We want to make a robot that vacuums and mops in the same run, sold with a dock that charges it and empties its dirt. It's for homes with cats and dogs: hair everywhere, hard floors with rugs, owners who are out all day or asleep. It has to find its way in the dark. One charge should do 100 m² of floor, with the battery full again within 8 hours. It should get under furniture with 100 mm of clearance, turn on the spot between chair legs 360 mm apart, and cross 12 mm door thresholds. It carries 350 ml of water and mustn't leak while it's parked. Assume 4 kg for the robot with its water when you size the running gear.

The owner shouldn't have to deal with dust for at least two weeks, at one full robot load a day, and shouldn't breathe it when throwing it out. The dock runs from a normal two-pin 110 V outlet and is rated at 1,200 W. It has to pass UL 1017. Keep it inside 400 mm in width, depth and height with the lid shut, counting anything that sticks out over the floor. Robot and dock together should stay under 9 kg, so one person can carry the box.

We're a plastics moulder with our own toolroom and a hand assembly line, and we'd build 60,000 sets a year. Motors, battery packs and sensors we buy in. Two real limits: the toolroom won't build a mould with more than four side cores, and the line has no station for threaded inserts.

# The design

**What the brief comes down to**

The robot is the hard half: 100 mm of height has to hold navigation, dirt, water and battery. Each drive wheel carries about 20 N (4 kg × 9.81 / 2). For the dock I design for 20 kPa of suction, which puts some 1,300 N on a lid of 0.33 × 0.2 m.

**Fitting the robot under the sofa**

1. **Round body, 317.5 mm across.** A D-shaped body reaches corners better. At 360 mm wide, though, its front corners would sweep a 509 mm circle, so it could not turn between the chair legs. The round one sweeps 323 mm over the arms of the side brush's hub; only bristles reach further, and they bend.

2. **A lidar turret on a low body.** A camera alone would save the turret's height but fails in the dark. The top panel is at 73 mm and the turret's top at 88.9 mm. A front camera helps with obstacles.

3. **Stack from front to back.** Caster, battery, roller between the wheels, bin, then air duct and blower, with the water tank under the rear deck. The pack is eight 18650 cells, 14.4 V and 4.1 Ah, or 59 Wh.

**Picking up hair**

4. **Rubber roller.** Bristles wind hair in, so the 40 × 150 mm roller has six TPE vanes in a chevron that leads dirt to the middle. It reaches 1 mm below the tyres, and its frame floats by 7° on a 42 mm arm, about 5 mm, to ride over rugs. Gears of 14:28 and 14:52 give 7.4:1. At the rated 0.05 N m and 1,150 rpm it takes 6 W from a 12 W motor. The guard unclips and the roller lifts out by hand.

5. **Suction.** A bought 13 kPa blower draws through a pleated filter that stands inside the bin's rear wall. A silicone bellows joins the floating roller hood to the bin.

**Crossing thresholds**

6. **Swinging wheel arms.** Each gear case is also the arm, and lets its 65 mm wheel drop 27 mm. Three stages, 12:48, 12:44 and 11:40, give 53:1.
   - Climbing 12 mm takes 0.49 N m per wheel (19.6 N × 25.2 mm to the step's edge). The drive peaks at 0.8 N m.
   - The rated 0.25 N m gives 7.7 N per tyre.
   - The bumper's lower edge is 13.8 mm up, so a 12 mm sill passes under it and meets a sloping chin and two skids. The 20 mm caster could not climb that sill alone.

7. **Bumper.** It moves 4 mm and trips its switches after 2.3 mm. Pads then land on the chassis, so the switches take no knock.

**Keeping the water in**

8. **Flat cloth, not spinning pads.** Pads need drives above them, where the tank is. The tank takes the whole rear segment, 17.5 mm high before its lid. Its curved wall stands at a radius of 155 mm; at 153 mm it would hold 7 ml too little. A groove in the filler's rim lets out the air that the low rim would catch, up to 35 ml (23,350 mm² × 1.5 mm).

9. **Air pump instead of gravity feed.** Gravity keeps dripping when the robot is parked. Here a small pump presses air in, and three slit valves open at 1 kPa. A full tank presses on them with only 0.15 kPa (15.5 mm of water).

**Emptying into the dock**

10. **Port in the robot's rear wall.** A port underneath would have to pass through the water tank and its cloth, which lie below most of the bin. With a rear port they stay whole, and only a thin drip tray reaches out in front of the dock. The port seal's lip takes almost 9 mm of sideways error. The tray is 311 mm wide, the cloth's 293 mm plus 9 mm at each side; a 136 mm tray under the valves alone would leave 78 mm of damp cloth on the floor at each side. It stops about 13 mm short of where the parked tyres touch the floor, and narrows to 136 mm between the dock's front feet.

11. **Disposable 6 L bag.** A washable cup needs no refills, but the owner breathes the dust. The bag slides up out of its holder. A 34 mm flap inside its collar opens under the incoming air and shuts by itself; without it, a 29 mm hole would stay open on the way to the bin. The bin holds about 0.24 L, so even the bag's 5.6 L as installed is 23 loads.

12. **Bag above, motor below.** Air goes up a 32 mm pipe into the bag, then down through a foam filter to the motor, and out through foam behind nine slots on each side.

13. **Thin walls, folded and ribbed.** Thick walls would spend the 9 kg. The chamber wall is 3.5 mm, with four folds in its rear. The lid is 3 mm, with ten beams 30 mm apart. Each beam carries 0.6 N/mm over 200 mm, so 3,000 N mm, which gives about 30 MPa in the shallowest, outermost beams against ABS's 40 or so. That 40 is for a single pull; years of daily emptying aren't shown, and call for a cycling test or deeper outer beams. Suction pulls the lid onto its gasket; magnets hold it otherwise.

14. **Mains safety.** Dock base, motor housing, chamber and power cover are ABS V0. The motor has a thermal cut-out, and a closed box keeps its exhaust off the power board. The current is 11.1 A (1,224 / 110, charging included) on a 13 A cord.

**Making it, at 60,000 a year**

- ABS injection mouldings for nearly all housings. Most snap tabs are formed through windows in their plates, which saves side cores; the watertight tank lid needs two for its latches. The dock base needs the most, with four.
- Gears in acetal and PA6, alternating along each train.
- Infrared-passing polycarbonate for the bumper band and beacon window.
- TPE moulded over wheels and roller core; pressed silicone for bellows, flaps and port seal.
- Die-cut foam for gaskets and filters; sawn pipe for the riser.
- Stamped, nickel-plated brass and phosphor bronze for the charging contacts.
- Thread-forming screws, 2.9 and 2.2 mm, straight into plastic. Only the bought motors have M2.5 threads.
- Bought: motors, blower, lidar, pump, pack, sensors, switches, bearings, filter, bag, power board and cord.

**Cables**

- The main board stands in the front half with most of its sockets round the edge. Leads run back past the bin, held by two combs.
- Leads have slack at the wheel arms and roller frame, and loops where a cover or the bag chamber must be plugged in before it closes.

**Assembly**

1. Build the wheel modules, roller unit, caster, duct, turret and bumper on the bench.
2. Fit the caster, cliff sensors, roller unit, wheel modules and brush drive to the chassis.
3. Add duct, blower, pump, camera, switches and main board.
4. Stand the wall panels in their groove, close the cover from below with eight screws, then fit turret and bumper.
5. Fit the battery through its own door. Roller, side brush, tank, bin and top panel go on last, because the owner takes them off.
6. Build the dock upward from its base. Plug in the chamber's two switches before lowering it, then add bag and lid.

**Check against the brief**

| Target | Verdict |
|---|---|
| Under 100 mm | Met: 88.9 mm |
| Turn within 360 mm | Met: 323 mm, bristles aside |
| 100 m² per charge | To be tested. 59 Wh at about 80 W is 44 min; 0.3 m/s in 200 mm lanes gives some 160 m², or 120 m² in lanes of the roller's own 150 mm, before turns |
| Charged in 8 h | To be tested: 4.1 Ah / 0.93 A = 4.4 h, plus the final taper |
| Finds its way in the dark | To be tested; the lidar brings its own light |
| Vacuums and mops in one run, rugs included | Missed: the cloth hangs 1 mm below the tyres and wets the rugs. It needs a lift, which isn't in the model yet |
| Hair everywhere | To be tested on floor and rug, with what winds round the roller's ends |
| Owners asleep | Not shown: the noise of robot and dock must be measured |
| 12 mm thresholds | To be tested: torque suffices, grip is unproven. From a standstill the edge asks for a friction of 1.2 (25.2 / 20.5); if lugs and a run-up don't make up for it, the wheels must grow |
| 350 ml water | To be tested: 23,350 mm² × 15.5 mm is 362 ml, less about 7 ml for baffles and lid, so 355 ml. A trial filling must confirm the 5 ml to spare, and that the groove in the filler's rim lets all the air out |
| No leak when parked | Missed until the tank has a vent, then to be tested: 0.15 kPa against valves that open at 1 kPa, and a soaked cloth on its tray, which reaches 9 mm past it at each side ((311 − 293) / 2). But air shut in the tank gains 1 kPa when it warms by 3 °C (101 × 3 / 293), and can push water out: the tank lid must get a vent that opens when the pump stops |
| Two weeks without dust | To be tested: the bag has room for 23 loads, but emptying a hairy bin fully is unproven |
| No dust breathed at disposal | To be tested: the bag keeps the dust in, and its flap laps the collar's hole by 2.5 mm all round ((34 − 29) / 2). Hair could hold the flap open, so the bag must be tested with hair in it |
| Dock within 400 mm | Met: 340 wide, 319 deep with tray, 348 high |
| Under 9 kg | Met: 7.7 kg |
| 110 V, 1,200 W | Voltage met, power missed: the motor takes all 1,200 W, and charging adds up to 24 W (20 V × 1.2 A). A motor rated lower by that and the supply's losses is needed |
| UL 1017 | To be tested |
| Four side cores, no inserts | Met |

Weak spots I accept or still have to close:

- A 44 mm blower wheel needs about 60,000 rpm for 13 kPa. The drive is listed at that speed and 0.006 N m, which is 38 W of its 40. The blower must be bought on its pressure rating, and its speed settled with the supplier.
- The single side brush sweeps only the right edge.
- There is no separate stop button; the start key cuts the drives.

Design the cloth's lift and the tank's vent, and make the trial filling, before you cut the moulds of tank and tank lid. The set shouldn't go on sale until the bag has closed itself in the test with hair.

design.py (build123d, millimetres) builds the pieces and their assembly, and ends with product, the parts list, where each made piece names the folder of its shop programs. Its other words: bodies: what moves as one, the first standing still; joins: how the copies of a body hold; joints: a tree, each at 0 in the pose drawn; stops: copies that meet at the end of a range; couples: gears, screws, belts and cables; followers: pushed along until they touch; springs: their two ends; cables: drawn only; order: each copy with the way it comes from, and how far; show: about six seconds of the product at work; bends: pressed aside as the other moves; limbs: a latch, tab or flap that bends as part of its piece; yearly: how many are made in a year; spec: the ratings, loads, sizes and flows of such a product; drives: what moves each axis; tools: tool points with their payload. Part 1 of 5:

FILE: design.py
"""Round lidar vacuum and mop with its self-emptying dock.

The robot's pieces are drawn in its own frame: x to its right, y forward, z up from the floor that it drives on.
The dock's are drawn as it stands, its front toward -y.
"""
import functools
import math

from build123d import *


# ---- moulding
WALL = 2
THIN = 1.8
DRAFT, STEEP, SEAT_DRAFT = 0.7, 1.2, 0.8  # usual; on short round walls; in bores that grip
BOSS, PILOT, CLEAR = 6.2, 2.35, 3.3  # for 2.9 thread-forming screws
SMALL_BOSS, SMALL_PILOT, SMALL_CLEAR = 5, 1.75, 2.5  # for 2.2 screws
TAB_T, BARB = 1.5, 0.9  # snap tabs
LATCH_RAMP = 0.7  # under the barb of a tab that is pulled off by hand
MAGNET_SEAT = 6.1  # glued

# ---- long-travel lever microswitch 20 x 10, on one peg and one screw. Above the holes, its lever stands at 12.4, switches at 10.4 +-0.8 and lies
# on the case at 7.9; it is pressed to 8.7, which is 1.7 past the switching point, for 1.25 of tolerance in switch and mouldings
SWITCH_HX = -8.6  # lever's hinge along x
SWITCH_HY = 7.6  # lever's hinge above the mounting holes
SWITCH_REACH = 16  # lever's length from its hinge
SWITCH_LIFT = 17  # lever's slope at rest
SWITCH_WIDE = 3.6  # lever width
SWITCH_ROLLER = 0  # roller diameter, 0 for a plain lever
SWITCH_RISE = 0  # roller's axis above the lever
SWITCH_L = 19.8  # case length
SWITCH_H = 10.2  # case height
SWITCH_T = 6.4  # case thickness
SWITCH_BELOW = 2.9  # mounting holes above the case's foot
SWITCH_PITCH = 9.5  # between the mounting holes
SWITCH_HOLE = 2.35  # mounting hole
SWITCH_PX = -2.5  # plunger from the middle, along x
SWITCH_PD = 2  # plunger diameter
SWITCH_TX = [-8, 0.8, 8]  # terminals along x
SWITCH_TERM_W = 3.2  # terminal width
SWITCH_TERM_L = 6.4  # terminal length
SWITCH_TERM_T = 0.5  # terminal thickness
SWITCH_EYE = 1.6  # hole in the terminal, 0 for none
SWITCH_HOLES, SWITCH_PEG, SWITCH_PRESSED, LEVER_T, LEVER_SWING = SWITCH_PITCH / 2, 2.2, 8.7, 0.3, 16.5

# ---- robot: outside
RADIUS = 158.75
HEIGHT = 88.9
TOP = 73
FRONT_R = 149.5  # the covers, inside the bumper's lip
REAR_Y = -13  # where the fixed side wall begins
PANEL_RAKE = 3.5  # of the top panel's shoulders, beside the bumper's ends
CREASE_X, CREASE_Y, CREASE_R, FACET = 111, -5, 380, 3.5
TURRET, TURRET_D, COLLAR_TOP, CAP_Z = (0, 49), 70, 74.5, 82.5
TURRET_POST_R, TURRET_POST_ANGLES = 31.2, (-30, 90, 210)
KEYS, KEYS_L, KEYS_W, KEY_PITCH, KEYS_BAR = (73, 47.5), 58, 26, 18.5, 1.2
SIDE_MID, SIDE_HALF, REAR_HALF = -21.5, 16.7, 51.7  # wall panels, degrees
GRILLE_OFFSET, GRILLE_L, GRILLE_Z, GRILLE_H = 20.5, 37, 45, 28
SLOT_W, SLOT_PITCH, SLOT_SLANT = 1.7, 4.2, 39
CONTACT_X, CONTACT_Z, CONTACT_L, CONTACT_W, CONTACT_T = 45, 50, 29, 4, 0.38
BUMPER_END, BUMPER_ARC_FROM, BUMPER_INNER_R = -6, 3, 156
BAND_Z0, BAND_Z1, BAND_R, BAND_FROM = 36, 60, 157.3, 4

# ---- robot: chassis and covers
BELLY, FLOOR, STEP = 10, 12, 15
TUB_R, TUB_REAR = 150, -41
DECK_UNDER, DECK = 23, 25
SKIRT_Z, COVER_UNDER, COVER_TOP = 63, 68.8, 70.8
LIP_R, TONGUE_R, RIM_R = 157.1, 155, 153.4  # the groove that holds the wall panels
TOWER_TOP, FRONT_WALL_TOP = 58, 60
CHIN, CHIN_RISE, SKID_X, SKID_Z, KEEL = 146, 48, 13, 4.4, (0, 36.6)  # the ramps that lift the front and the roller onto a threshold
FRONT_WALLS = [(-14, 2), (33, 58), (122, 147), (161, 194)]  # behind the bumper, from and to in degrees


def both(*points):
    """The points, and their mirror images on the left."""
    return [(side * x, y) for x, y in points for side in (1, -1)]


def polar(centre, radius, angle):
    return centre[0] + radius * math.cos(math.radians(angle)), centre[1] + radius * math.sin(math.radians(angle))


TOWERS = both((79.2, 96), (142.5, -24), (100, -50), (100, -107))
MAGNETS, MAGNET_Z = both((88, 110), (88, -95)), 67.3
BATTERY_X, BATTERY_Y0, BATTERY_Y1, BATTERY_ROOF, DOOR_TOP = 68.5, 58.6, 97.4, 50.2, 11.6
BATTERY_Y, BATTERY_D = (BATTERY_Y0 + BATTERY_Y1) / 2, 37.2
DOOR_Z, DOOR_EAR_X, DOOR_EAR_W, DOOR_SCREWS = 9.2, 78.5, 20, both((74, BATTERY_Y))
BATTERY_PORT, BATTERY_PORT_SIZE, BATTERY_POLES = (-8, BATTERY_Y), (12, 18), (-5, 0, 5)  # the sprung connector in the bay's roof, which the pack presses on
SOCKET_PEGS = [(-47.25, 80.35), (-47.25, 75.65)]  # of a Micro-Fit 3.0 header
COMB, COMB_TOP = (93.4, -42.6), 62  # they hold the cables clear of the bin
BOARD_Z, BOARD_T, BOARD_SCREWS = 56.5, 1.6, both((56, 92), (18, 122))
BOARD_OUTLINE = [(-71, 60), (-42, 60), (-42, 87), (42, 87), (42, 60), (71, 60), (71, 121), (42, 140), (-42, 140), (-71, 121)]
SOCKETS = {  # of the main board: x, y, and the way that the lead leaves (None: upward)
    "battery": (-42, 78, 0), "charge": (-57.5, 60, 270), "roller": (-49.5, 60, 270), "left wheel": (-71, 72, 180), "pump": (-71, 85, 180),
    "speaker": (-71, 101.5, 180),
    "blower": (-71, 112, 180), "right wheel": (71, 111.5, 0), "lidar": (33, 87, 270), "receiver": (58.8, 60, 270), "right side": (66.7, 60, 270),
    "wall": (50.9, 60, 270), "camera": (0, 140, 90),
    "right front": (30, 140, 90), "left front": (-30, 140, 90), "left side": (-52, 116, None), "side brush": (65, 100.3, None), "keys": (48, 82, None)}
RADIO, ANTENNA, KEY_SOCKET = (-32, 104), (-62, 30), (58, 82, 180)
KEY_BOARD_Z, KEY_BOARD_SCREWS = 62.4, [(KEYS[0], 13), (KEYS[0], 82)]
KEY_SWITCH_H = 1.5  # of the TL3342 tactile switch
KEY_PLAY, KEY_TRAVEL = 0.15, 0.25
KEY_SWITCHES = [(KEYS[0] + 5, KEYS[1] + k * (KEY_PITCH - 1.5)) for k in (-1, 0, 1)]
KEY_PINS = [(96, KEYS[1] - KEY_PITCH / 2), (96, KEYS[1] + KEY_PITCH / 2)]
CLIFF_SENSORS = [(141, 20, 180), (-141, 20, 180), (33, 136, -90), (-33, 136, 90)]  # x, y, turn
SENSOR_EAR, CLIFF_Z, WALL_SENSOR, WALL_SENSOR_Z = 12.5, 10.5, (141, 24, 0), 46
SENSOR_EYE_X, SENSOR_EYE_Z = 3.5, 4
RECEIVER, RECEIVER_Z = (0, -147, -90), 54.5  # its two eyes look astern
CAMERA_Y, CAMERA_Z, CAMERA_SCREWS, CAMERA_SEAT = 143, 47, both((7, 137)), 38
SPEAKER, SPEAKER_Z = (-100, 91), FLOOR + 1
BUMPER_TRAVEL, BUMPER_TAB_X, BUMPER_PEG_Y, RETAINER_SCREW = 4, 68, 118, (12, -4)
RETAINER_Z, POCKET_ROOF = 12.4, 17
BUMPER_STOPS = both((22, 22), (96, 22))  # x, z of the pads that land on the chassis's wall at the end of the travel
SIDE_GUIDE_X, SIDE_GUIDE_Z, SIDE_GUIDE_T = TUB_R - 0.2, 22, 2.6  # ribs in the bumper's ends, which their draft sets 0.4 off the tub's sides
BUMPER_SPRING_Z, BUMPER_SPRING_Y0, BUMPER_SPRING_Y1 = 31, 121, 136
BUMPER_SWITCH, BUMPER_SWITCH_Z, FINGER_X, BUMPER_GUIDE_X = (64, 119.6), BUMPER_SPRING_Z + 5, 71, 146.3

# ---- wheel modules; (y, z) for what lies across
WHEEL_D, RIM_D, WHEEL_X0, WHEEL_X1 = 65, 55, 103, 118
AXLE = (0, WHEEL_D / 2)
WHEEL_STAGES = [(0.8, 11, 40), (0.7, 12, 44), (0.5, 12, 48)]  # module, pinion, wheel; from the axle to the motor
SHIFT, BACKLASH = 0.35, 0.12  # of the pinions; in modules
GEAR_2, GEAR_1, WHEEL_MOTOR = [(sum(m * (a + b) / 2 for m, a, b in WHEEL_STAGES[:k]), AXLE[1]) for k in (1, 2, 3)]
ARM_PIVOT, ARM_DROP = (67, 19), 23
CASE_X0, CASE_FLOOR, CASE_X1, CASE_COVER = 119, 120.8, 131.2, 133
CASE_CIRCLES = [(AXLE, 19), (GEAR_2, 18.3), (WHEEL_MOTOR, 13.6)]
CASE_SCREWS = [(-20.2, AXLE[1]), (44, 48.9), (44, 16.1)]
HOUSING_X0, HOUSING_NECK, HOUSING_X1, HOUSING_Y0, HOUSING_SHOULDER, HOUSING_Y1 = 80.7, 99, 136, -37, 34, 73.3
HOUSING_ROOF, HOUSING_SCREWS = 51.55, [(78.2, 60), (96.5, -31), (138.5, -8)]
WHEEL_LEAD, LEAD_SLOT_W, LEAD_SLOT_L = (HOUSING_X0 + 6, HOUSING_SHOULDER + 8), 7, 12  # the slot in the roof passes the motor's plug
HOOK, HOOK_X, SPRING_POST_Y = (67.5, 60), 129.7, -20
PUSHER, PUSHER_X, DROP_SWITCH_X, DROP_SWITCH_Z = (HOOK[0] + 1.4, HOOK[1] + 2.6), 122, 116.3, 55.8
GEAR_PIN_X, GEAR_PIN_L = 116.5, 16

# ---- caster
CASTER, CASTER_WELL_D, CASTER_ROOF, CASTER_BUSH_TOP = (0, 121), 42, 31, 40
CASTER_TRAIL, CASTER_D, CASTER_W, FORK_Z = 7, 20, 16, 23

# ---- roller unit
ROLLER, ROLLER_D, ROLLER_X0, ROLLER_X1 = (5, 19), 40, -61.5, 88.5  # the floor bends its vanes by 1
ROLLER_STAGES, ROLLER_TRAIN_ANGLE = [(0.8, 14, 28), (0.7, 14, 52)], 34
IDLER, ROLLER_MOTOR = [polar(ROLLER, sum(m * (a + b) / 2 for m, a, b in ROLLER_STAGES[:k]), ROLLER_TRAIN_ANGLE) for k in (1, 2)]
HOOD_R, HOOD_X0, HOOD_X1, HOOD_FOOT, GUARD_Z, GUARD_MOUTH = 23, -67, 97, 6, 3.8, 33
FRAME_PIVOT, FRAME_FLOAT = (47, 19), 7
FRAME_ARMS = [(-22, 1), (68, -1)]  # x, and the way that the trunnion points
CLAMP_Z, CLAMP_OFFSET = 21.7, 13
FRAME_LUGS, GUARD_TABS = (-52, 76), (-38, 54)
DRIVE_X0, DRIVE_FLOOR, DRIVE_X1, DRIVE_COVER = HOOD_X0, -68.8, -77.8, -79.6
DRIVE_CIRCLES = [(ROLLER, 14.2), (IDLER, 21.2), (ROLLER_MOTOR, 14)]
DRIVE_SCREWS = [(-4.5, 42), (41, 19)]
MOUTH_X, MOUTH_W, MOUTH_Z, MOUTH_H = 11, 52, 46.5, 12  # the dirt's way into the bin
THROAT_Y, THROAT_Z = -12.4, 43  # its way out of the hood, which floats from 3.5 below the bin's mouth to 3.5 above it
BELLOWS_NECK, BELLOWS_FLANGE, BELLOWS_WALL, BELLOWS_FOLD = 1.2, 2.4, 0.8, 6.5  # how far each stands out round the bore
VANES, VANE_TWIST = 6, 35

# ---- side brush
BRUSH, BRUSH_R, BRUSH_ARMS, BRUSH_TURN, BRUSH_SLOPE = (106, 81), 66, 3, 93, 9  # the floor bends its tufts up by 2
BRUSH_ARM_Z = 2.6
BRUSH_MOTOR, BRUSH_MOTOR_Z = (97, 90), 20
BRUSH_SCREWS = [polar(BRUSH_MOTOR, 17.5, a) for a in (-7, 95)]

# ---- bin, air and water
BIN_X, BIN_Y0, BIN_Y1, BIN_TOP, BIN_WALL = 88, -78, -29, 68, 1.6
FILTER_X0, FILTER_Y, FILTER_T, PREFILTER_T = -38, -72.5, 8, 3
OUTLET = (-34, 6, 32, 58)  # x0, x1, z0, z1 of the bin's window behind the filter
HATCH_X, HATCH_W, HATCH_Z, HATCH_H = -65, 26, 37.2, 13  # its emptying door
HATCH_Y, HATCH_LAP, HATCH_T = BIN_Y0 + 3.4, 2, 2.4  # the door lies sunk in the wall, clear of the gasket, and sags 0.8 at 13 kPa
FILTER_SEAL, FILTER_SQUEEZE = 3, 1
DUCT_Y, DUCT_Z, DUCT_TOP, PLENUM_TOP, BLOWER_SEAT, GASKET_T = -79.5, DECK + 1.2, 53, 63, 38, 3
EMPTYING_WAY = [(HATCH_X, DUCT_Y), (HATCH_X, -98), (0, -140), (0, -152)]
PORT_Z, PORT_W, PORT_H = 40, 28, 18
DUCT_SCREWS, DUCT_SEAT = [(-44, -137), (-78, -115), (73.6, -110)], 32
BLOWER, BLOWER_Z, BLOWER_POST_TOP = (50, -111), BLOWER_SEAT + 2, BLOWER_SEAT + 8
BLOWER_WAY, FUNNEL_X = [(-28, -82), (-28, -97), (26, -130), (60, -130), (70, -118), (70, -102), (52, -82)], 14  # 370 mm2 at its narrowest
EXHAUST_FOAM, EXHAUST_RIB_H = (104.5, -82.5, 79), 30  # x, y, turn
BLOWER_SCREWS = [polar(BLOWER, 33.5, a) for a in (-12, 225, 150)]
PUMP, PUMP_SCREW, PUMP_TOP, NOZZLE, NIPPLE, NIPPLE_D = (-97, -81), (-97, -61), 42.5, (-98, -70), (-114, -62), 3.6
TANK_R, TANK_Y, TANK_Z0, TANK_Z1, TANK_WALL = 155, -42.5, 3, 20.5, 2
TANK_LATCHES, TANK_CATCH_Z, TANK_PEGS, FILLER = both((115, -86)), 35, both((132, -60)), (0, -120)
DRIPS, DRIP_HOLE = [(x, -78) for x in (-50, 0, 50)], 5  # the valves lie over the charging bed
TAPES, TAPE_SIZE, TAPE_T = both((75, -58), (52, -103)), (100, 25), 1
CLOTH_T = 3  # its face stands 1 below the tyres on their stops, so it bears what the wheel springs and the caster leave: 4 N dry, 7 N with a full tank
CLOTH_Z = TANK_Z0 - TAPE_T - CLOTH_T
LIDAR_EARS, LIDAR_EAR_Z = [polar(TURRET, 38, a) for a in (55, 125, 215, 290)], 61
LIDAR_MOTOR, LIDAR_BELT_Z, LIDAR_PULLEYS = (44, 42), 65, (46, 9)
TURRET_BASE, TURRET_SCREWS = [(TURRET, 42), (LIDAR_MOTOR, 14.5)], [polar(TURRET, 46, a) for a in (90, 200, 310)]

# ---- dock
DOCK_W, DOCK_FRONT, DOCK_BACK, DOCK_CORNER, DOCK_BOW, DOCK_LEAN = 340, -8, 205, 50, 8, 4.2
BASE_TOP, SHELL_TOP, RIM_TOP, LID_Z, LID_EDGE, LID_CROWN, LID_BEVEL = 141, 334, 337.7, 338, 343.5, 4.2, 13
BASE_FRONT, CHIN_Z, BASE_Z, BASE_WALL, LAP = 52, 108, 2, 3.5, 3
LID_ROUND = [(0.05, 3.1), (0.6, 4.2), (2, 5.1), (24, 14)]  # inset, rise
REED_Y, LID_MAGNET = 100, (-150.5, 107)  # the magnet lies over one end of the reed
CATCHES, CATCH_Z, LID_MAGNET_Z = both((30, 10.5)), 329, 332.3  # pairs of magnets that hold the lid down on its gasket
LID_RIBS, LID_RIB_PITCH, LID_RIB_Z, LID_STOP_W = 10, 30, 329.5, 140
LID_TAB_W, LID_TAB_H, LID_TAB_TOP, LID_TAB_T = 126, 21, 346, 3
VENTS, VENT_Y, VENT_L, VENT_Z, VENT_PITCH, VENT_H = 9, 138, 46, 41, 5.5, 2.8
HINGE, KNUCKLE_X, KNUCKLE_W, LID_SWING = (209.2, LID_Z), 90, 14, 100
SHELL_WALL, CHAMBER_WALL, LID_WALL = 3.2, 3.5, 3  # chamber and lid bear a suction of 20 kPa
LEDGE_Z, CHAMBER_Z, CHAMBER_INSET = 331, 138, 9
DOCK_TOWERS, DOCK_FEET = both((144, 85), (144, 171)), both((122, 78), (122, 180))
FAN, RISER, RISER_TOP, INLET_Z, PIPE_D, PIPE_WALL, SOCKET_L = (78, 128), (0, 171), 270, 295, 32, 2, 10
ELBOW_D = PIPE_D - 0.4
HOLDER_Y, COLLAR_W, COLLAR_H, COLLAR_T, COLLAR_GAP, RAIL = 144, 64, 66, 3, 0.3, 2.5
POWER_BOARD, POWER_SCREWS, POWER_SEAT, DOCK_SEAT = (-85, 140), [(-125, 115), (-45, 115), (-125, 165), (-45, 165)], 14, 12
POWER_BOX, POWER_RIM, POWER_ROOF, POWER_EARS = (100, 68), 21, 38.5, [(POWER_BOARD[0] + side * 55, 150) for side in (1, -1)]
MOTOR_LEAD_D, SIGNAL_LEAD_D, POWER_OUT_X = 2.4, 1.4, -99
BEACON_Z, BEACON_SCREWS, BEACON_BOARD = 64, both((21, 87)), (-32, 26, 82, 112)
BEACON_SOCKETS = {name: (x, BEACON_BOARD[3], 90) for name, x in (("power", -26), ("contacts", -17), ("lid", -9), ("bag", -1))}
BEACON_LAMP_X, BLADE_T, BLADE_Y0 = 2.7, 1.2, 58  # a blade between the two lamps lets both codes be seen only within 6 degrees of the middle
REAR_FLUTES, FLUTE_Y, FLUTE_TOP = (-92, -40, 40, 92), 178, 328.5  # with them the chamber's rear wall gives 0.4 at 20 kPa
MOTOR_FILTER_D, MOTOR_FILTER_T, BAG_REST = 64, 4, 6
DOCKED_LIFT = 2  # the cloth rides onto the bed, which lifts the robot's tail
DOCK_PORT_Z, LEAF_Z, LEAF_NOSE_H = PORT_Z + DOCKED_LIFT, CONTACT_Z + DOCKED_LIFT, 10
LEAF_W, LEAF_T, LEAF_Y, LEAF_NOSE, LEAF_SCREW_Y = 14, 0.38, 60, 38.7, 68  # the docked robot presses the noses in by 3
CORD, CORD_HOLE, CORD_FLATS, CORD_PANEL = (-95, 19), 12.7, 11.4, 2.4  # x, z in the rear wall, and the hole of a strain relief bush
BED_W, BED_TAIL_W, BED_L, BED_T, BED_DISH, BED_RAMP, BED_SCREWS = 311, 136, 150, 1.8, 0.6, 12, both((34, 78))

LEAN, ASKEW, STAND_X, STAND_Y, TIP_Y = 75, 1, 55, -240, -154
SIN, COS = math.sin(math.radians(LEAN)), math.cos(math.radians(LEAN))
STAND_Z = (TANK_R - (TANK_Z1 - TANK_Z0) * math.tan(math.radians(DRAFT))) * SIN - TANK_Z0 * COS  # it stands on the tank's lower edge
TIP = (0, TIP_Y, (STAND_Z + TIP_Y * SIN) / (1 - COS))
LEANING = Location((STAND_X, STAND_Y, STAND_Z), ASKEW) * Rot(LEAN, 0, 0)
POSE = LEANING * Rot(0, 0, -ASKEW)

ADD, CUT, KEEP = Mode.ADD, Mode.SUBTRACT, Mode.INTERSECT
UP = (Align.CENTER, Align.CENTER, Align.MIN)


# ================================================================ outlines and features
def outline(points, radius=0):
    """A flat outline through the points, its corners rounded."""
    face = Face(Wire.make_polygon([(x, y, 0) for x, y in points]))
    face = face if face.normal_at().Z > 0 else Face(Wire.make_polygon([(x, y, 0) for x, y in points[::-1]]))
    return face.fillet_2d(radius, face.vertices()) if radius else face


def rect(x0, x1, y0, y1, radius=0):
    return outline([(x0, y0), (x1, y0), (x1, y1), (x0, y1)], radius)


def patch(centre, width, height, radius=0):
    return rect(centre[0] - width / 2, centre[0] + width / 2, centre[1] - height / 2, centre[1] + height / 2, radius)


def disc(centre, d):
    return Face(Wire.make_circle(d / 2, Plane((*centre, 0))))


def discs(centres, d):
    return [disc(centre, d) for centre in centres]


def hexagon(across):
    return outline([polar((0, 0), across / math.sqrt(3), 60 * k) for k in range(6)])


def hull(circles, inset=0):
    """The outline of a band laid round a row of circles."""
    loop = [(c, r - inset) for c, r in (*circles, *circles[-2:0:-1])]
    normals = []
    for (a, ra), (b, rb) in zip(loop, loop[1:] + loop[:1]):
        normals.append(math.degrees(math.atan2(b[1] - a[1], b[0] - a[0]) - math.acos((ra - rb) / math.dist(a, b))))
    edges = []
    for k, (centre, r) in enumerate(loop):
        start, sweep = normals[k - 1], (normals[k] - normals[k - 1]) % 360
        edges.append(Edge.make_three_point_arc(*(polar(centre, r, start + sweep * t) for t in (0, 0.5, 1))))
        edges.append(Edge.make_line(polar(centre, r, normals[k]), polar(*loop[(k + 1) % len(loop)], normals[k])))
    return Face(Wire(edges))


def strip(path, width):
    """The outline of a rib or channel along a path."""
    ways = [(Vector(*b) - Vector(*a)).normalized() for a, b in zip(path, path[1:])]
    sides = [[], []]
    for point, a, b in zip(path, ways[:1] + ways, ways + ways[-1:]):
        across = Vector(-(a + b).Y, (a + b).X) * (width / 2 / (1 + a.dot(b)))
        sides[0].append(tuple(Vector(*point) - across)[:2])
        sides[1].append(tuple(Vector(*point) + across)[:2])
    return outline(sides[0] + sides[1][::-1])


def segment(radius, y, toward):
    """What lies of a disc beyond the line at y, toward +y (1) or -y (-1)."""
    x = toward * math.sqrt(radius ** 2 - y ** 2)
    return Face(Wire([Edge.make_three_point_arc((x, y), (0, toward * radius), (-x, y)), Edge.make_line((-x, y), (x, y))]))


def teeth(module, count, shift, turn=0):
    """Involute teeth of 20 degrees; the middle of the first lies at the angle turn."""
    pressure = math.radians(20)
    pitch_r = module * count / 2
    base_r, tip_r, root_r = pitch_r * math.cos(pressure), pitch_r + module * (1 + shift), pitch_r - module * (1.25 - shift)
    involute = lambda angle: math.tan(angle) - angle
    half = lambda r: math.degrees((math.pi / 2 + 2 * shift * math.tan(pressure) - BACKLASH) / count + involute(pressure) - involute(math.acos(min(base_r / r, 1))))
    foot_r = base_r if base_r > root_r + 0.05 else root_r
    flank = [foot_r, (foot_r + tip_r) / 2, tip_r]
    edges = []
    for k in range(count):
        spot = lambda r, side, tooth=k: polar((0, 0), r, turn + tooth * 360 / count + side * half(r))
        if foot_r > root_r:
            edges += [Edge.make_line(spot(root_r, side), spot(foot_r, side)) for side in (-1, 1)]
        edges += [Edge.make_three_point_arc(*(spot(r, side) for r in flank)) for side in (-1, 1)]
        edges += [Edge.make_line(spot(tip_r, -1), spot(tip_r, 1)), Edge.make_line(spot(root_r, 1), spot(root_r, -1, k + 1))]
    return Face(Wire(edges))


def prism(face, start, end, along="Z", draft=DRAFT):
    """The outline drawn from start to end; deeper than 3 it narrows on its way by the draft. Outlines lie in (x, y), (y, z) or (x, z)."""
    plane, sign = {"Z": (Plane.XY, 1), "X": (Plane.YZ, 1), "Y": (Plane.XZ, -1)}[along]
    way = Vector(0, 0, sign * (end - start))
    solid = Solid.extrude(face.moved(Pos(0, 0, sign * start)), way)
    if draft > 1 or draft and abs(end - start) > 3.001:
        sides = [f for f in solid.faces() if abs(f.normal_at().Z) < 0.5]
        solid = solid.draft(sides, Plane((0, 0, sign * start), z_dir=way), draft)
    return solid.moved(plane.location)


def pad(faces, start, end, along="Z", draft=DRAFT, mode=ADD):
    """Adds drafted bodies to the piece that is being built."""
    add([prism(face, start, end, along, draft) for face in (faces if isinstance(faces, list) else [faces])], mode=mode)


def pocket(faces, start, end, along="Z", draft=DRAFT):
    pad(faces, start, end, along, draft, CUT)


def hole(centres, d, start, end, along="Z"):
    """Straight holes."""
    pad(discs(centres, d), start, end, along, 0, CUT)


def turned(profile, axis=Axis.Z, angle=360):
    """A profile of (r, z), revolved."""
    return Solid.revolve(Face(Wire.make_polygon([(r, 0, z) for r, z in profile])), angle, axis)


def tube(outer, inner, z0, z1):
    return turned([(inner / 2, z0), (outer / 2, z0), (outer / 2, z1), (inner / 2, z1)])


def snap_tab(root, width, reach, ramp=0, barb=BARB):
    """A snap tab that stands on the plane root, its barb toward the plane's x and its catch at the height reach; with a ramp it can be pulled off."""
    lean, nose = reach * math.tan(math.radians(DRAFT)), reach + ramp
    side = outline([(-TAB_T, 0), (0, 0), (lean, reach), (lean + barb, nose), (lean + barb, nose + 0.5), (lean - 0.2, nose + 2.6),
                    (lean + 0.45 - TAB_T, nose + 2.6)])
    return (prism(side, -width, width, "Y", 0) & prism(rect(-4, 4, -width / 2, width / 2), 0, nose + 3.1)).solid().moved(root.location)


def tab_window(root, width, top, barb=BARB):
    """The room under a snap tab's barb, through the plate that it stands on and up to the height top."""
    return Solid.make_box(barb + 1.4, width, top + 3, Plane((0, -width / 2, -3))).moved(root.location)


def sensor_ear(x, y, turn):
    return polar((x, y), SENSOR_EAR, turn + 90)


def other_hand(shape):
    with BuildPart() as mirrored:
        add(shape.mirror(Plane.YZ))
    return mirrored.part


# ================================================================ robot: covers
@functools.cache
def crown(below):
    """All that lies under the robot's top surface, lowered by below: flat between the creases, falling away outside them."""
    top, centre = TOP - below, (CREASE_X - CREASE_R, CREASE_Y, 0)
    fall = 190 * math.tan(math.radians(FACET))
    facet = turned([(CREASE_R - 10, top + fall / 19), (CREASE_R + 190, top - fall), (CREASE_R + 190, top + 9), (CREASE_R - 10, top + 9)],
                   angle=80).moved(Location(centre, (0, 0, -40)))
    with BuildPart() as body:
        pad(patch((0, 0), 400, 400), 20, top, draft=0)
        add([facet, facet.mirror(Plane.YZ)], mode=CUT)
    return body.part


def cover_plan(rear_r, front_r, step_y, rake=0):
    """The covers from above: full size at the rear, set in behind the bumper."""
    front_y = step_y + rake
    rear_x, front_x = math.sqrt(rear_r ** 2 - step_y ** 2), math.sqrt(front_r ** 2 - front_y ** 2)
    return Face(Wire([Edge.make_three_point_arc((front_x, front_y), (0, front_r), (-front_x, front_y)), Edge.make_line((-front_x, front_y), (-rear_x, step_y)),
                      Edge.make_three_point_arc((-rear_x, step_y), (0, -rear_r), (rear_x, step_y)), Edge.make_line((rear_x, step_y), (front_x, front_y))]))


def stadium(grow):
    """The key panel's outline."""
    ends = [((KEYS[0], KEYS[1] + side * (KEYS_L - KEYS_W) / 2), KEYS_W / 2 + grow) for side in (-1, 1)]
    return hull(ends)


def panel_blank():
    """The top panel's outline, with its bevelled rim; its two corners overhang the cover, for a nail to lift it by."""
    bevel = turned([(0, SKIRT_Z), (RADIUS + 1.3, SKIRT_Z), (RADIUS - 2, TOP + 1), (0, TOP + 1)])
    return (prism(cover_plan(RADIUS + 2, FRONT_R, REAR_Y + 0.5, PANEL_RAKE), SKIRT_Z, TOP + 1) & bevel).solid()


def make_top_panel():
    with BuildPart() as panel:
        add(panel_blank())
        add(crown(0), mode=KEEP)
        add(crown(WALL), mode=CUT)
        pocket([disc(TURRET, TURRET_D + 0.6), stadium(0.3)], TOP - WALL, TOP)
        pad(discs(MAGNETS, 8.8), TOP - WALL, MAGNET_Z)  # magnet cups
        hole(MAGNETS, MAGNET_SEAT, MAGNET_Z, MAGNET_Z + 3)
    return panel.part


def turret_ears(grow):
    return [hull([(TURRET, 6 + grow), (screw, 3.8 + grow)]) for screw in TURRET_SCREWS]


def make_inner_cover():
    bin_opening = rect(-BIN_X - 3.6, BIN_X + 3.6, BIN_Y0 - 1.9, BIN_Y1 + 1.9, 3)
    with BuildPart() as inside:
        pad(cover_plan(LIP_R, FRONT_R - WALL, REAR_Y - WALL), SKIRT_Z, TOP)
        pocket(segment(TONGUE_R, REAR_Y - 6, -1) - disc((0, 0), 2 * RIM_R), TOP, SKIRT_Z)  # the rim behind the wall panels
        add(crown(TOP - COVER_UNDER), mode=KEEP)
    with BuildPart() as cover:
        pad(cover_plan(RADIUS, FRONT_R, REAR_Y), SKIRT_Z, TOP)
        add(crown(TOP - COVER_TOP), mode=KEEP)
        add(inside.part, mode=CUT)
        pad(discs(TOWERS[:2] + TOWERS[4:], BOSS + 0.3), COVER_UNDER + 0.5, TOWER_TOP)
        pad(discs(TOWERS[2:4], BOSS + 0.3), COVER_UNDER - 1.3, TOWER_TOP)
        pad(discs(TURRET_SCREWS, 12), COVER_UNDER, COVER_UNDER - THIN)
        pad(discs(TURRET_SCREWS, SMALL_BOSS), COVER_UNDER - THIN, SKIRT_Z - 0.8)
        pad(discs(KEY_BOARD_SCREWS, SMALL_BOSS), COVER_UNDER, KEY_BOARD_Z + BOARD_T)
        pad(disc(sensor_ear(*WALL_SENSOR), SMALL_BOSS + 0.3), COVER_UNDER - 1.3, WALL_SENSOR_Z + 10)
        pad(discs(KEY_PINS, 2), COVER_UNDER, COVER_UNDER - 2.5)
        pad([rect(x - 0.6, x + 0.6, -145, BIN_Y0 - 3) for x in (-60, 22)] + [rect(-95, 95, y - 0.6, y + 0.6) for y in (-22, -4)], COVER_UNDER, COVER_UNDER - 3)  # stiffening ribs
        pad(patch((FRAME_LUGS[0], ROLLER[0]), 2, 14), COVER_UNDER, ROLLER[1] + (FRAME_PIVOT[0] - ROLLER[0]) * math.sin(math.radians(FRAME_FLOAT)) + HOOD_R)  # the roller frame's upper stop
        pad(rect(MOUTH_X - 20, MOUTH_X + 20, BIN_Y1 + 2.05, BIN_Y1 + 3.55), COVER_UNDER, MOUTH_Z + MOUTH_H / 2 + BELLOWS_NECK)  # holds the bellows down in its notch
        pad(discs(MAGNETS, 12.4), COVER_UNDER, MAGNET_Z - 1.6)
        pad(discs(MAGNETS, 9), MAGNET_Z - 1.6, MAGNET_Z - 4.5)
        pocket(discs(MAGNETS, 9.3), COVER_TOP, MAGNET_Z - 0.1)
        hole(MAGNETS, MAGNET_SEAT, MAGNET_Z - 3.1, MAGNET_Z)
        pocket(hull(TURRET_BASE, -0.2), COVER_TOP, COVER_UNDER - THIN)  # the lidar lifts out through this
        pocket(turret_ears(0.2), COVER_TOP, COVER_UNDER)
        pad(stadium(0), COVER_TOP, TOP)  # the key panel's bezel
        pocket(list((stadium(-1.1) - rect(KEYS[0] - KEYS_BAR, KEYS[0], 0, 100)).faces()), COVER_UNDER, TOP)  # a bar parts the lamps from the keys
        pocket(bin_opening, COVER_UNDER, COVER_TOP)
        pocket(discs(TOWERS, PILOT), TOWER_TOP, TOWER_TOP + 8.6)
        pocket(discs(TURRET_SCREWS, SMALL_PILOT), COVER_UNDER, SKIRT_Z - 0.8)
        pocket(discs(KEY_BOARD_SCREWS, SMALL_PILOT), KEY_BOARD_Z + BOARD_T, COVER_UNDER + 0.7)
        pocket(disc(sensor_ear(*WALL_SENSOR), SMALL_PILOT), WALL_SENSOR_Z + 10, SKIRT_Z + 2)
    return cover.part


def make_turret_base():
    """It carries the lidar and the cap, and comes out upward with them when the belt is changed."""
    posts = [polar(TURRET, TURRET_POST_R, a) for a in TURRET_POST_ANGLES]
    with BuildPart() as base:
        pad([hull(TURRET_BASE)] + turret_ears(0), COVER_UNDER, COVER_TOP)
        pad(discs(LIDAR_EARS, SMALL_BOSS), COVER_UNDER, LIDAR_EAR_Z)
        pad(disc(TURRET, TURRET_D), COVER_TOP, COLLAR_TOP)
        pocket(disc(TURRET, TURRET_D - 2.9), COVER_UNDER, COLLAR_TOP - THIN)
        hole([TURRET], 56.6, COLLAR_TOP - THIN, COLLAR_TOP)
        hole(posts, SMALL_CLEAR, COLLAR_TOP - THIN, COLLAR_TOP)
        pocket(discs(LIDAR_EARS, SMALL_PILOT), LIDAR_EAR_Z, COVER_UNDER)
        countersinks(TURRET_SCREWS, COVER_TOP, -1)
    return base.part


def make_turret_cap():
    posts = [polar((0, 0), TURRET_POST_R, a) for a in TURRET_POST_ANGLES]
    r = TURRET_D / 2
    with BuildPart() as cap:
        add(turned([(0, HEIGHT), (r - 1.6, HEIGHT), (r - 0.1, HEIGHT - 1.5), (r, CAP_Z), (r - THIN, CAP_Z), (r - THIN - 0.1, HEIGHT - 2.6),
                    (r - 2.7, HEIGHT - THIN), (0, HEIGHT - THIN)]))
        pad(discs(posts, 4.8), HEIGHT - 1, COLLAR_TOP)
        pocket(discs(posts, SMALL_PILOT), COLLAR_TOP, HEIGHT - 2.5)
    return cap.part


def make_keypad():
    x0, x1, under = KEYS[0] + 0.2, KEYS[0] + KEYS_W / 2, COVER_UNDER - 1.5
    rows = [KEYS[1] + k * KEY_PITCH for k in (-1, 0, 1)]
    key = lambda y, inset: (stadium(-1.4 - inset) & rect(x0 + inset, x1, y - KEY_PITCH / 2 + 0.25 + inset, y + KEY_PITCH / 2 - 0.25 - inset)).face()
    with BuildPart() as keypad:
        pad([key(y, 0) for y in rows], under, TOP)
        pocket([outline([(x0 + 1.2, y - way * 7.8), (x1 - 2.7, y - way * 7.8), (x1 - 2.7, y + way * reach), (x0 + 1.2 + tip, y + way * 7.6),
                         (x0 + 1.2, y + way * 7.6)])
                for y, way, reach, tip in zip(rows, (-1, 1, 1), (0.5, 7.6, 0.5), (1.2, 4, 1.2))], under, TOP - 1.4)
        pad(discs(KEY_SWITCHES, 2.4), TOP - 1.4, KEY_BOARD_Z + BOARD_T + KEY_SWITCH_H + KEY_PLAY)  # stems onto the switches
        pad([rect(x1 - 2.3, KEY_PINS[0][0], y - 1.5, y + 1.5) for y in (rows[0] + 5, rows[1], rows[2] - 5)], under, under + 0.9)  # springy arms
        pad(rect(KEY_PINS[0][0] - 2.5, KEY_PINS[0][0] + 2.5, rows[0] + 2, rows[2] - 2, 1), under, COVER_UNDER)
        pad([patch((KEY_PINS[0][0], y), 1.6, 4) for y in (rows[0] + 4.6, rows[1], rows[2] - 4.6)], under, KEY_BOARD_Z + BOARD_T)  # feet on the key board
        hole(KEY_PINS, 2.15, under, COVER_UNDER)
    return keypad.part


def make_lamp_lens():
    half = lambda grow, x1: (stadium(grow) & rect(0, x1, 0, 100)).face()
    under = COVER_UNDER - 1.3
    with BuildPart() as lens:
        pad(half(0.4, KEYS[0] - 0.3), under, COVER_UNDER)  # flange
        pad(half(-1.3, KEYS[0] - KEYS_BAR - 0.2), COVER_UNDER, TOP)
        pocket(half(-2.7, KEYS[0] - KEYS_BAR - 1.6), under, TOP - 1.5)
        pad([patch((KEYS[0] - KEYS_W / 2 + 1, KEYS[1] + y), 2.2, 5) for y in (-13, 13)] + [patch((KEYS[0] - 1.1, KEYS[1]), 1.2, 5)], under,
            KEY_BOARD_Z + BOARD_T)  # feet on the key board
    return lens.part


def wall_panel(half_angle):
    """A sector of the side wall about +x, with a tongue along its top and its foot."""
    inner, back, front, foot, head = RADIUS - WALL, TONGUE_R + 0.15, LIP_R - 0.15, DECK + 2.15, SKIRT_Z - 0.15
    sector = lambda profile, half: turned(profile, angle=2 * half).rotate(Axis.Z, -half)
    wall = sector([(RADIUS, foot), (RADIUS, head), (back, head), (back, head - 1.4), (inner, head - 2.8), (inner, foot + 2.8), (back, foot + 1.4),
                   (back, foot)], half_angle)
    return [wall] + [sector([(back, z0), (front, z0), (front, z1), (back, z1)], half_angle - 0.8) for z0, z1 in ((DECK + 0.1, foot), (head, head + 2.6))]


def make_side_panel():
    middles = [(side * GRILLE_OFFSET, GRILLE_Z) for side in (-1, 1)]
    with BuildSketch() as slots:
        with Locations(*[Location(polar(middles[0], k * SLOT_PITCH, 90 - SLOT_SLANT), -SLOT_SLANT) for k in range(-4, 5)]):
            Rectangle(60, SLOT_W)
        add(patch(middles[0], GRILLE_L - 2.6, GRILLE_H - 2.6), mode=KEEP)
    with BuildPart() as frames:
        pad([patch(m, GRILLE_L, GRILLE_H, 1.5) for m in middles], 140, 170, "X", 0)
        Cylinder(RADIUS - 0.5, 200, mode=CUT)
    with BuildPart() as panel:
        add(wall_panel(SIDE_HALF))
        add(frames.part, mode=CUT)
        pocket([f.moved(Pos(shift, 0)) for f in slots.faces() for shift in (0, 2 * GRILLE_OFFSET)], 140, 170, "X", 0)
    return panel.part


def contact_seat(side):
    """The land that holds a charging contact proud of the rear panel, which is drawn about +x."""
    angle = side * math.degrees(math.asin(CONTACT_X / RADIUS))
    return Location((*polar((0, 0), RADIUS + 0.1, angle), CONTACT_Z), (0, 0, angle))


def make_rear_panel():
    with BuildPart() as panel:
        add(wall_panel(REAR_HALF))
        pad(patch((0, PORT_Z), PORT_W + 3.4, PORT_H + 3.4, 4), RADIUS - WALL + 0.5, -EMPTYING_WAY[-1][1] + GASKET_T - 1.1, "X")  # emptying port
        pocket(patch((0, PORT_Z), PORT_W, PORT_H, 2.5), RADIUS + 0.1, 150, "X")
        eyes = RECEIVER_Z + SENSOR_EYE_Z  # a window for each eye of the dock receiver, and a fin between them
        pad(patch((0, eyes - 0.4), 1.3, 4.4), RADIUS - 1, 4.4 - RECEIVER[1], "X")
        pocket([patch((side * SENSOR_EYE_X, eyes), 5, 4, 1.5) for side in (1, -1)], 154, 160, "X", 0)
        for side in (1, -1):
            seat = contact_seat(side)
            land = prism(patch((seat.position.Y, CONTACT_Z), CONTACT_L - 1, CONTACT_W + 1), 145, 160, "X") & tube(2 * RADIUS + 4, 2 * RADIUS - 1, 0, TOP)
            add(split(land, Plane(seat * Plane.YZ.location), Keep.BOTTOM, mode=Mode.PRIVATE))
            ends = [(seat * Pos(-1.6, end * (CONTACT_L / 2 + 0.1), 0)).position.Y for end in (-1, 1)]
            pocket([patch((y, CONTACT_Z), 2.4, CONTACT_W + 0.3) for y in ends], 140, 160, "X", 0)  # slots for the contact's tabs
    return panel.part


def bent_strip(path, thickness, radius, width):
    """A strip of that width along z, bent along a path of (x, y) with that inside radius."""
    with BuildPart() as bent:
        with BuildSketch() as side:
            add(strip(path, thickness))
            for a, corner, b in zip(path, path[1:], path[2:]):
                inward = (Vector(*a) - Vector(*corner)).normalized() + (Vector(*b) - Vector(*corner)).normalized()
                for way, r in ((1, radius), (-1, radius + thickness)):
                    fillet(side.vertices().sort_by_distance(Vector(*corner) + inward * (way * thickness / 2))[0], r)
        extrude(amount=width / 2, both=True)
    return bent.part


CONTACT_TAB, CONTACT_BEND_R, CONTACT_FOLD = 6.5, 0.4, 3.2


def contact_path(folded):
    face, end = CONTACT_T / 2, CONTACT_L / 2 - CONTACT_T / 2
    tail = CONTACT_TAB - CONTACT_FOLD + (2 - math.pi / 2) * (CONTACT_BEND_R + face)
    half = [(face, end), (face - CONTACT_FOLD, end), (face - CONTACT_FOLD, end - tail)] if folded else [(face, end), (face - CONTACT_TAB, end)]
    return half[::-1] + [(x, -y) for x, y in half]


def make_charging_contact(folded=True):
    """Its two tabs pass through the wall and are folded over behind it."""
    with BuildPart() as contact:
        add(bent_strip(contact_path(folded), CONTACT_T, CONTACT_BEND_R, CONTACT_W))
    return contact.part


# ================================================================ robot: bumper
def round_the_front(profile, start=BUMPER_ARC_FROM, straight=20):
    """A profile of (r, z) carried round the front, and straight on at both ends."""
    arc = turned(profile, angle=180 - 2 * start).rotate(Axis.Z, start)
    if not straight:
        return arc
    end = Solid.extrude(Face(Wire.make_polygon([(r, 0, z) for r, z in profile])), (0, -straight, 0)).rotate(Axis.Z, start)
    return arc.fuse(end, end.mirror(Plane.YZ))


BUMPER_OUTSIDE = [(BUMPER_INNER_R, 13.8), (157.3, 14.6), (RADIUS, 18), (RADIUS, 72), (156.5, 74.5), (FRONT_R + 0.5, 75.9)]
BUMPER_INSIDE = [(FRONT_R + 0.5, 74.2), (155, 73.1), (BUMPER_INNER_R, 71.5)]
BUMPER_TAB_Z = (RETAINER_Z + WALL + POCKET_ROOF) / 2
CAMERA_WINDOW = (26, 13)


def band_section(play):
    return [(BAND_R + play, BAND_Z0 + 0.6 + play), (RADIUS + 0.1 - play, BAND_Z0 + play), (RADIUS + 0.1 - play, BAND_Z1 - play),
            (BAND_R + play, BAND_Z1 - 0.6 - play)]


def tab_slots():
    ends = BUMPER_PEG_Y + 0.35, BUMPER_PEG_Y + BUMPER_TRAVEL + 0.45  # the pegs hold the bumper out, and take no knock
    return [prism(hull([((side * BUMPER_TAB_X, y), 2.4) for y in ends]), BUMPER_TAB_Z - 1.5, BUMPER_TAB_Z + 1.5) for side in (1, -1)]


def sensor_window():
    return prism(patch((WALL_SENSOR[1], WALL_SENSOR_Z + 4), 14, 8, 2), 160, 150, "X")


def make_bumper():
    tabs = [side * BUMPER_TAB_X for side in (1, -1)]
    with BuildPart() as inside:
        pad([patch((x, BUMPER_TAB_Z), 14, 2.7) for x in tabs], 148, BUMPER_PEG_Y - 6, "Y", 0.55)
        pad([patch((x, BUMPER_SPRING_Z), 1.6, 8) for x in tabs] + [patch((x, BUMPER_SPRING_Z), 8, 1.6) for x in tabs], 146, BUMPER_SPRING_Y1, "Y")
        pad(discs([(x, BUMPER_SPRING_Z) for x in tabs], 3.8), 146, BUMPER_SPRING_Y1 - 6, "Y", STEEP)
        pad([patch(c, 4, 4) for c in both((FINGER_X, BUMPER_SWITCH_Z + SWITCH_T / 2))], 146, BUMPER_SWITCH[1] + SWITCH_PRESSED + BUMPER_TRAVEL, "Y")
        Cylinder(BUMPER_INNER_R + 0.5, 200, mode=KEEP)
        add(tab_slots(), mode=CUT)
    with BuildPart() as guides:  # they run between the chassis and the cover, and keep the bumper level
        pad([rect(side * BUMPER_GUIDE_X, side * RADIUS, FRONT_WALL_TOP + 0.2, SKIRT_Z - 0.2) for side in (1, -1)], 60, BUMPER_END, "Y", 0.55)
        # the lower pair slides along the tub, so that a slanting knock also drives the bumper back
        pad([rect(side * SIDE_GUIDE_X, side * RADIUS, SIDE_GUIDE_Z - SIDE_GUIDE_T / 2, SIDE_GUIDE_Z + SIDE_GUIDE_T / 2) for side in (1, -1)],
            60, BUMPER_END, "Y", 0.55)
        Cylinder(BUMPER_INNER_R + 1, 200, mode=KEEP)
    with BuildPart() as stops:
        for x, z in BUMPER_STOPS:
            skin = math.sqrt(BUMPER_INNER_R ** 2 - x ** 2)
            pad(patch((x, z), 2.6, 5.6), skin + 3, skin - 8, "Y")
        Cylinder(BUMPER_INNER_R + 0.5, 200, mode=KEEP)
        with Locations((0, BUMPER_TRAVEL)):
            Cylinder(TUB_R, 200, mode=CUT)
    with BuildPart() as bumper:
        add(round_the_front(BUMPER_OUTSIDE + BUMPER_INSIDE))
        split(bisect_by=Plane((0, BUMPER_END, 0), z_dir=(0, 1, 0)))
        add(round_the_front(band_section(0), BAND_FROM, 0), mode=CUT)
        pocket(rect(-2, 2, BAND_Z0 - 0.05, BAND_Z0 + 1), RADIUS + 1, BAND_R + 0.05, "Y")  # room for the band's gate mark
        add([inside.part, guides.part, stops.part])
        pocket(patch((0, CAMERA_Z), CAMERA_WINDOW[0] - 4, CAMERA_WINDOW[1] - 4, 4), 150, 160, "Y", 0)
        add(sensor_window(), mode=CUT)
    return bumper.part


def make_bumper_band():
    with BuildPart() as band:
        add(round_the_front(band_section(0.1), BAND_FROM + 0.1, 0))
        pocket(patch((0, CAMERA_Z), *CAMERA_WINDOW, 6), 150, 160, "Y", 0)
    return band.part


def make_camera_window():
    with BuildPart() as window:
        pad(patch((0, CAMERA_Z), CAMERA_WINDOW[0] - 0.3, CAMERA_WINDOW[1] - 0.3, 5.85), 150, 160, "Y", 0)
        add(tube(2 * RADIUS, 2 * BAND_R + 0.1, 0, TOP), mode=KEEP)
    return window.part


def retainer_screws(x):
    return [(x + side * RETAINER_SCREW[0], BUMPER_PEG_Y + RETAINER_SCREW[1]) for side in (1, -1)]


def make_bumper_retainer():
    with BuildPart() as retainer:
        pad(rect(-16.5, 16.5, BUMPER_PEG_Y - 9, BUMPER_PEG_Y + 5, 3), RETAINER_Z, RETAINER_Z + WALL)
        pad(discs(retainer_screws(0), 7) + [disc((0, BUMPER_PEG_Y), 4)], RETAINER_Z + WALL, POCKET_ROOF)
        pocket(discs(retainer_screws(0), CLEAR + 0.1), RETAINER_Z, POCKET_ROOF)
    return retainer.part


# ================================================================ robot: chassis
def housing_plan(inset, side=1):
    x0, neck, x1 = HOUSING_X0 + inset, HOUSING_NECK + inset, HOUSING_X1 - inset
    y0, shoulder, y1 = HOUSING_Y0 + inset, HOUSING_SHOULDER + inset, HOUSING_Y1 - inset
    face = outline([(side * x, y) for x, y in [(neck, y0), (x1, y0), (x1, y1), (x0, y1), (x0, shoulder), (neck, shoulder)]])
    return face.fillet_2d(3.8 - inset, face.vertices().sort_by_distance((side * x1, y1, 0))[:1])


def wheel_opening(side):
    return rect(side * (HOUSING_NECK + THIN), side * (HOUSING_X1 - THIN), HOUSING_Y0 + THIN, 60)


def roller_opening():
    return outline([(DRIVE_COVER - 1, -24.8), (HOOD_X1 + 1.2, -24.8), (HOOD_X1 + 1.2, 33), (HOOD_X0 + 9, 33), (HOOD_X0 + 9, 47), (DRIVE_COVER - 1, 47)])


def retainer_pocket(side, grow=0):
    return rect(side * (BUMPER_TAB_X - 17.5 - grow), side * (BUMPER_TAB_X + 17.5 + grow), BUMPER_PEG_Y - 12 - grow, 160)


def clamp_screw(x, way):
    return x + way * CLAMP_OFFSET, FRAME_PIVOT[0]


def door_plan(grow):
    """The battery door with its two ears."""
    x, ear_x, y, ear_y = BATTERY_X + 0.9 + grow, DOOR_EAR_X + grow, (BATTERY_Y1 - BATTERY_Y0) / 2 + 0.9 + grow, DOOR_EAR_W / 2 + grow
    right = [(x, -y), (x, -ear_y), (ear_x, -ear_y), (ear_x, ear_y), (x, ear_y), (x, y)]
    return outline([(side * a, BATTERY_Y + side * b) for side in (1, -1) for a, b in right], 2)
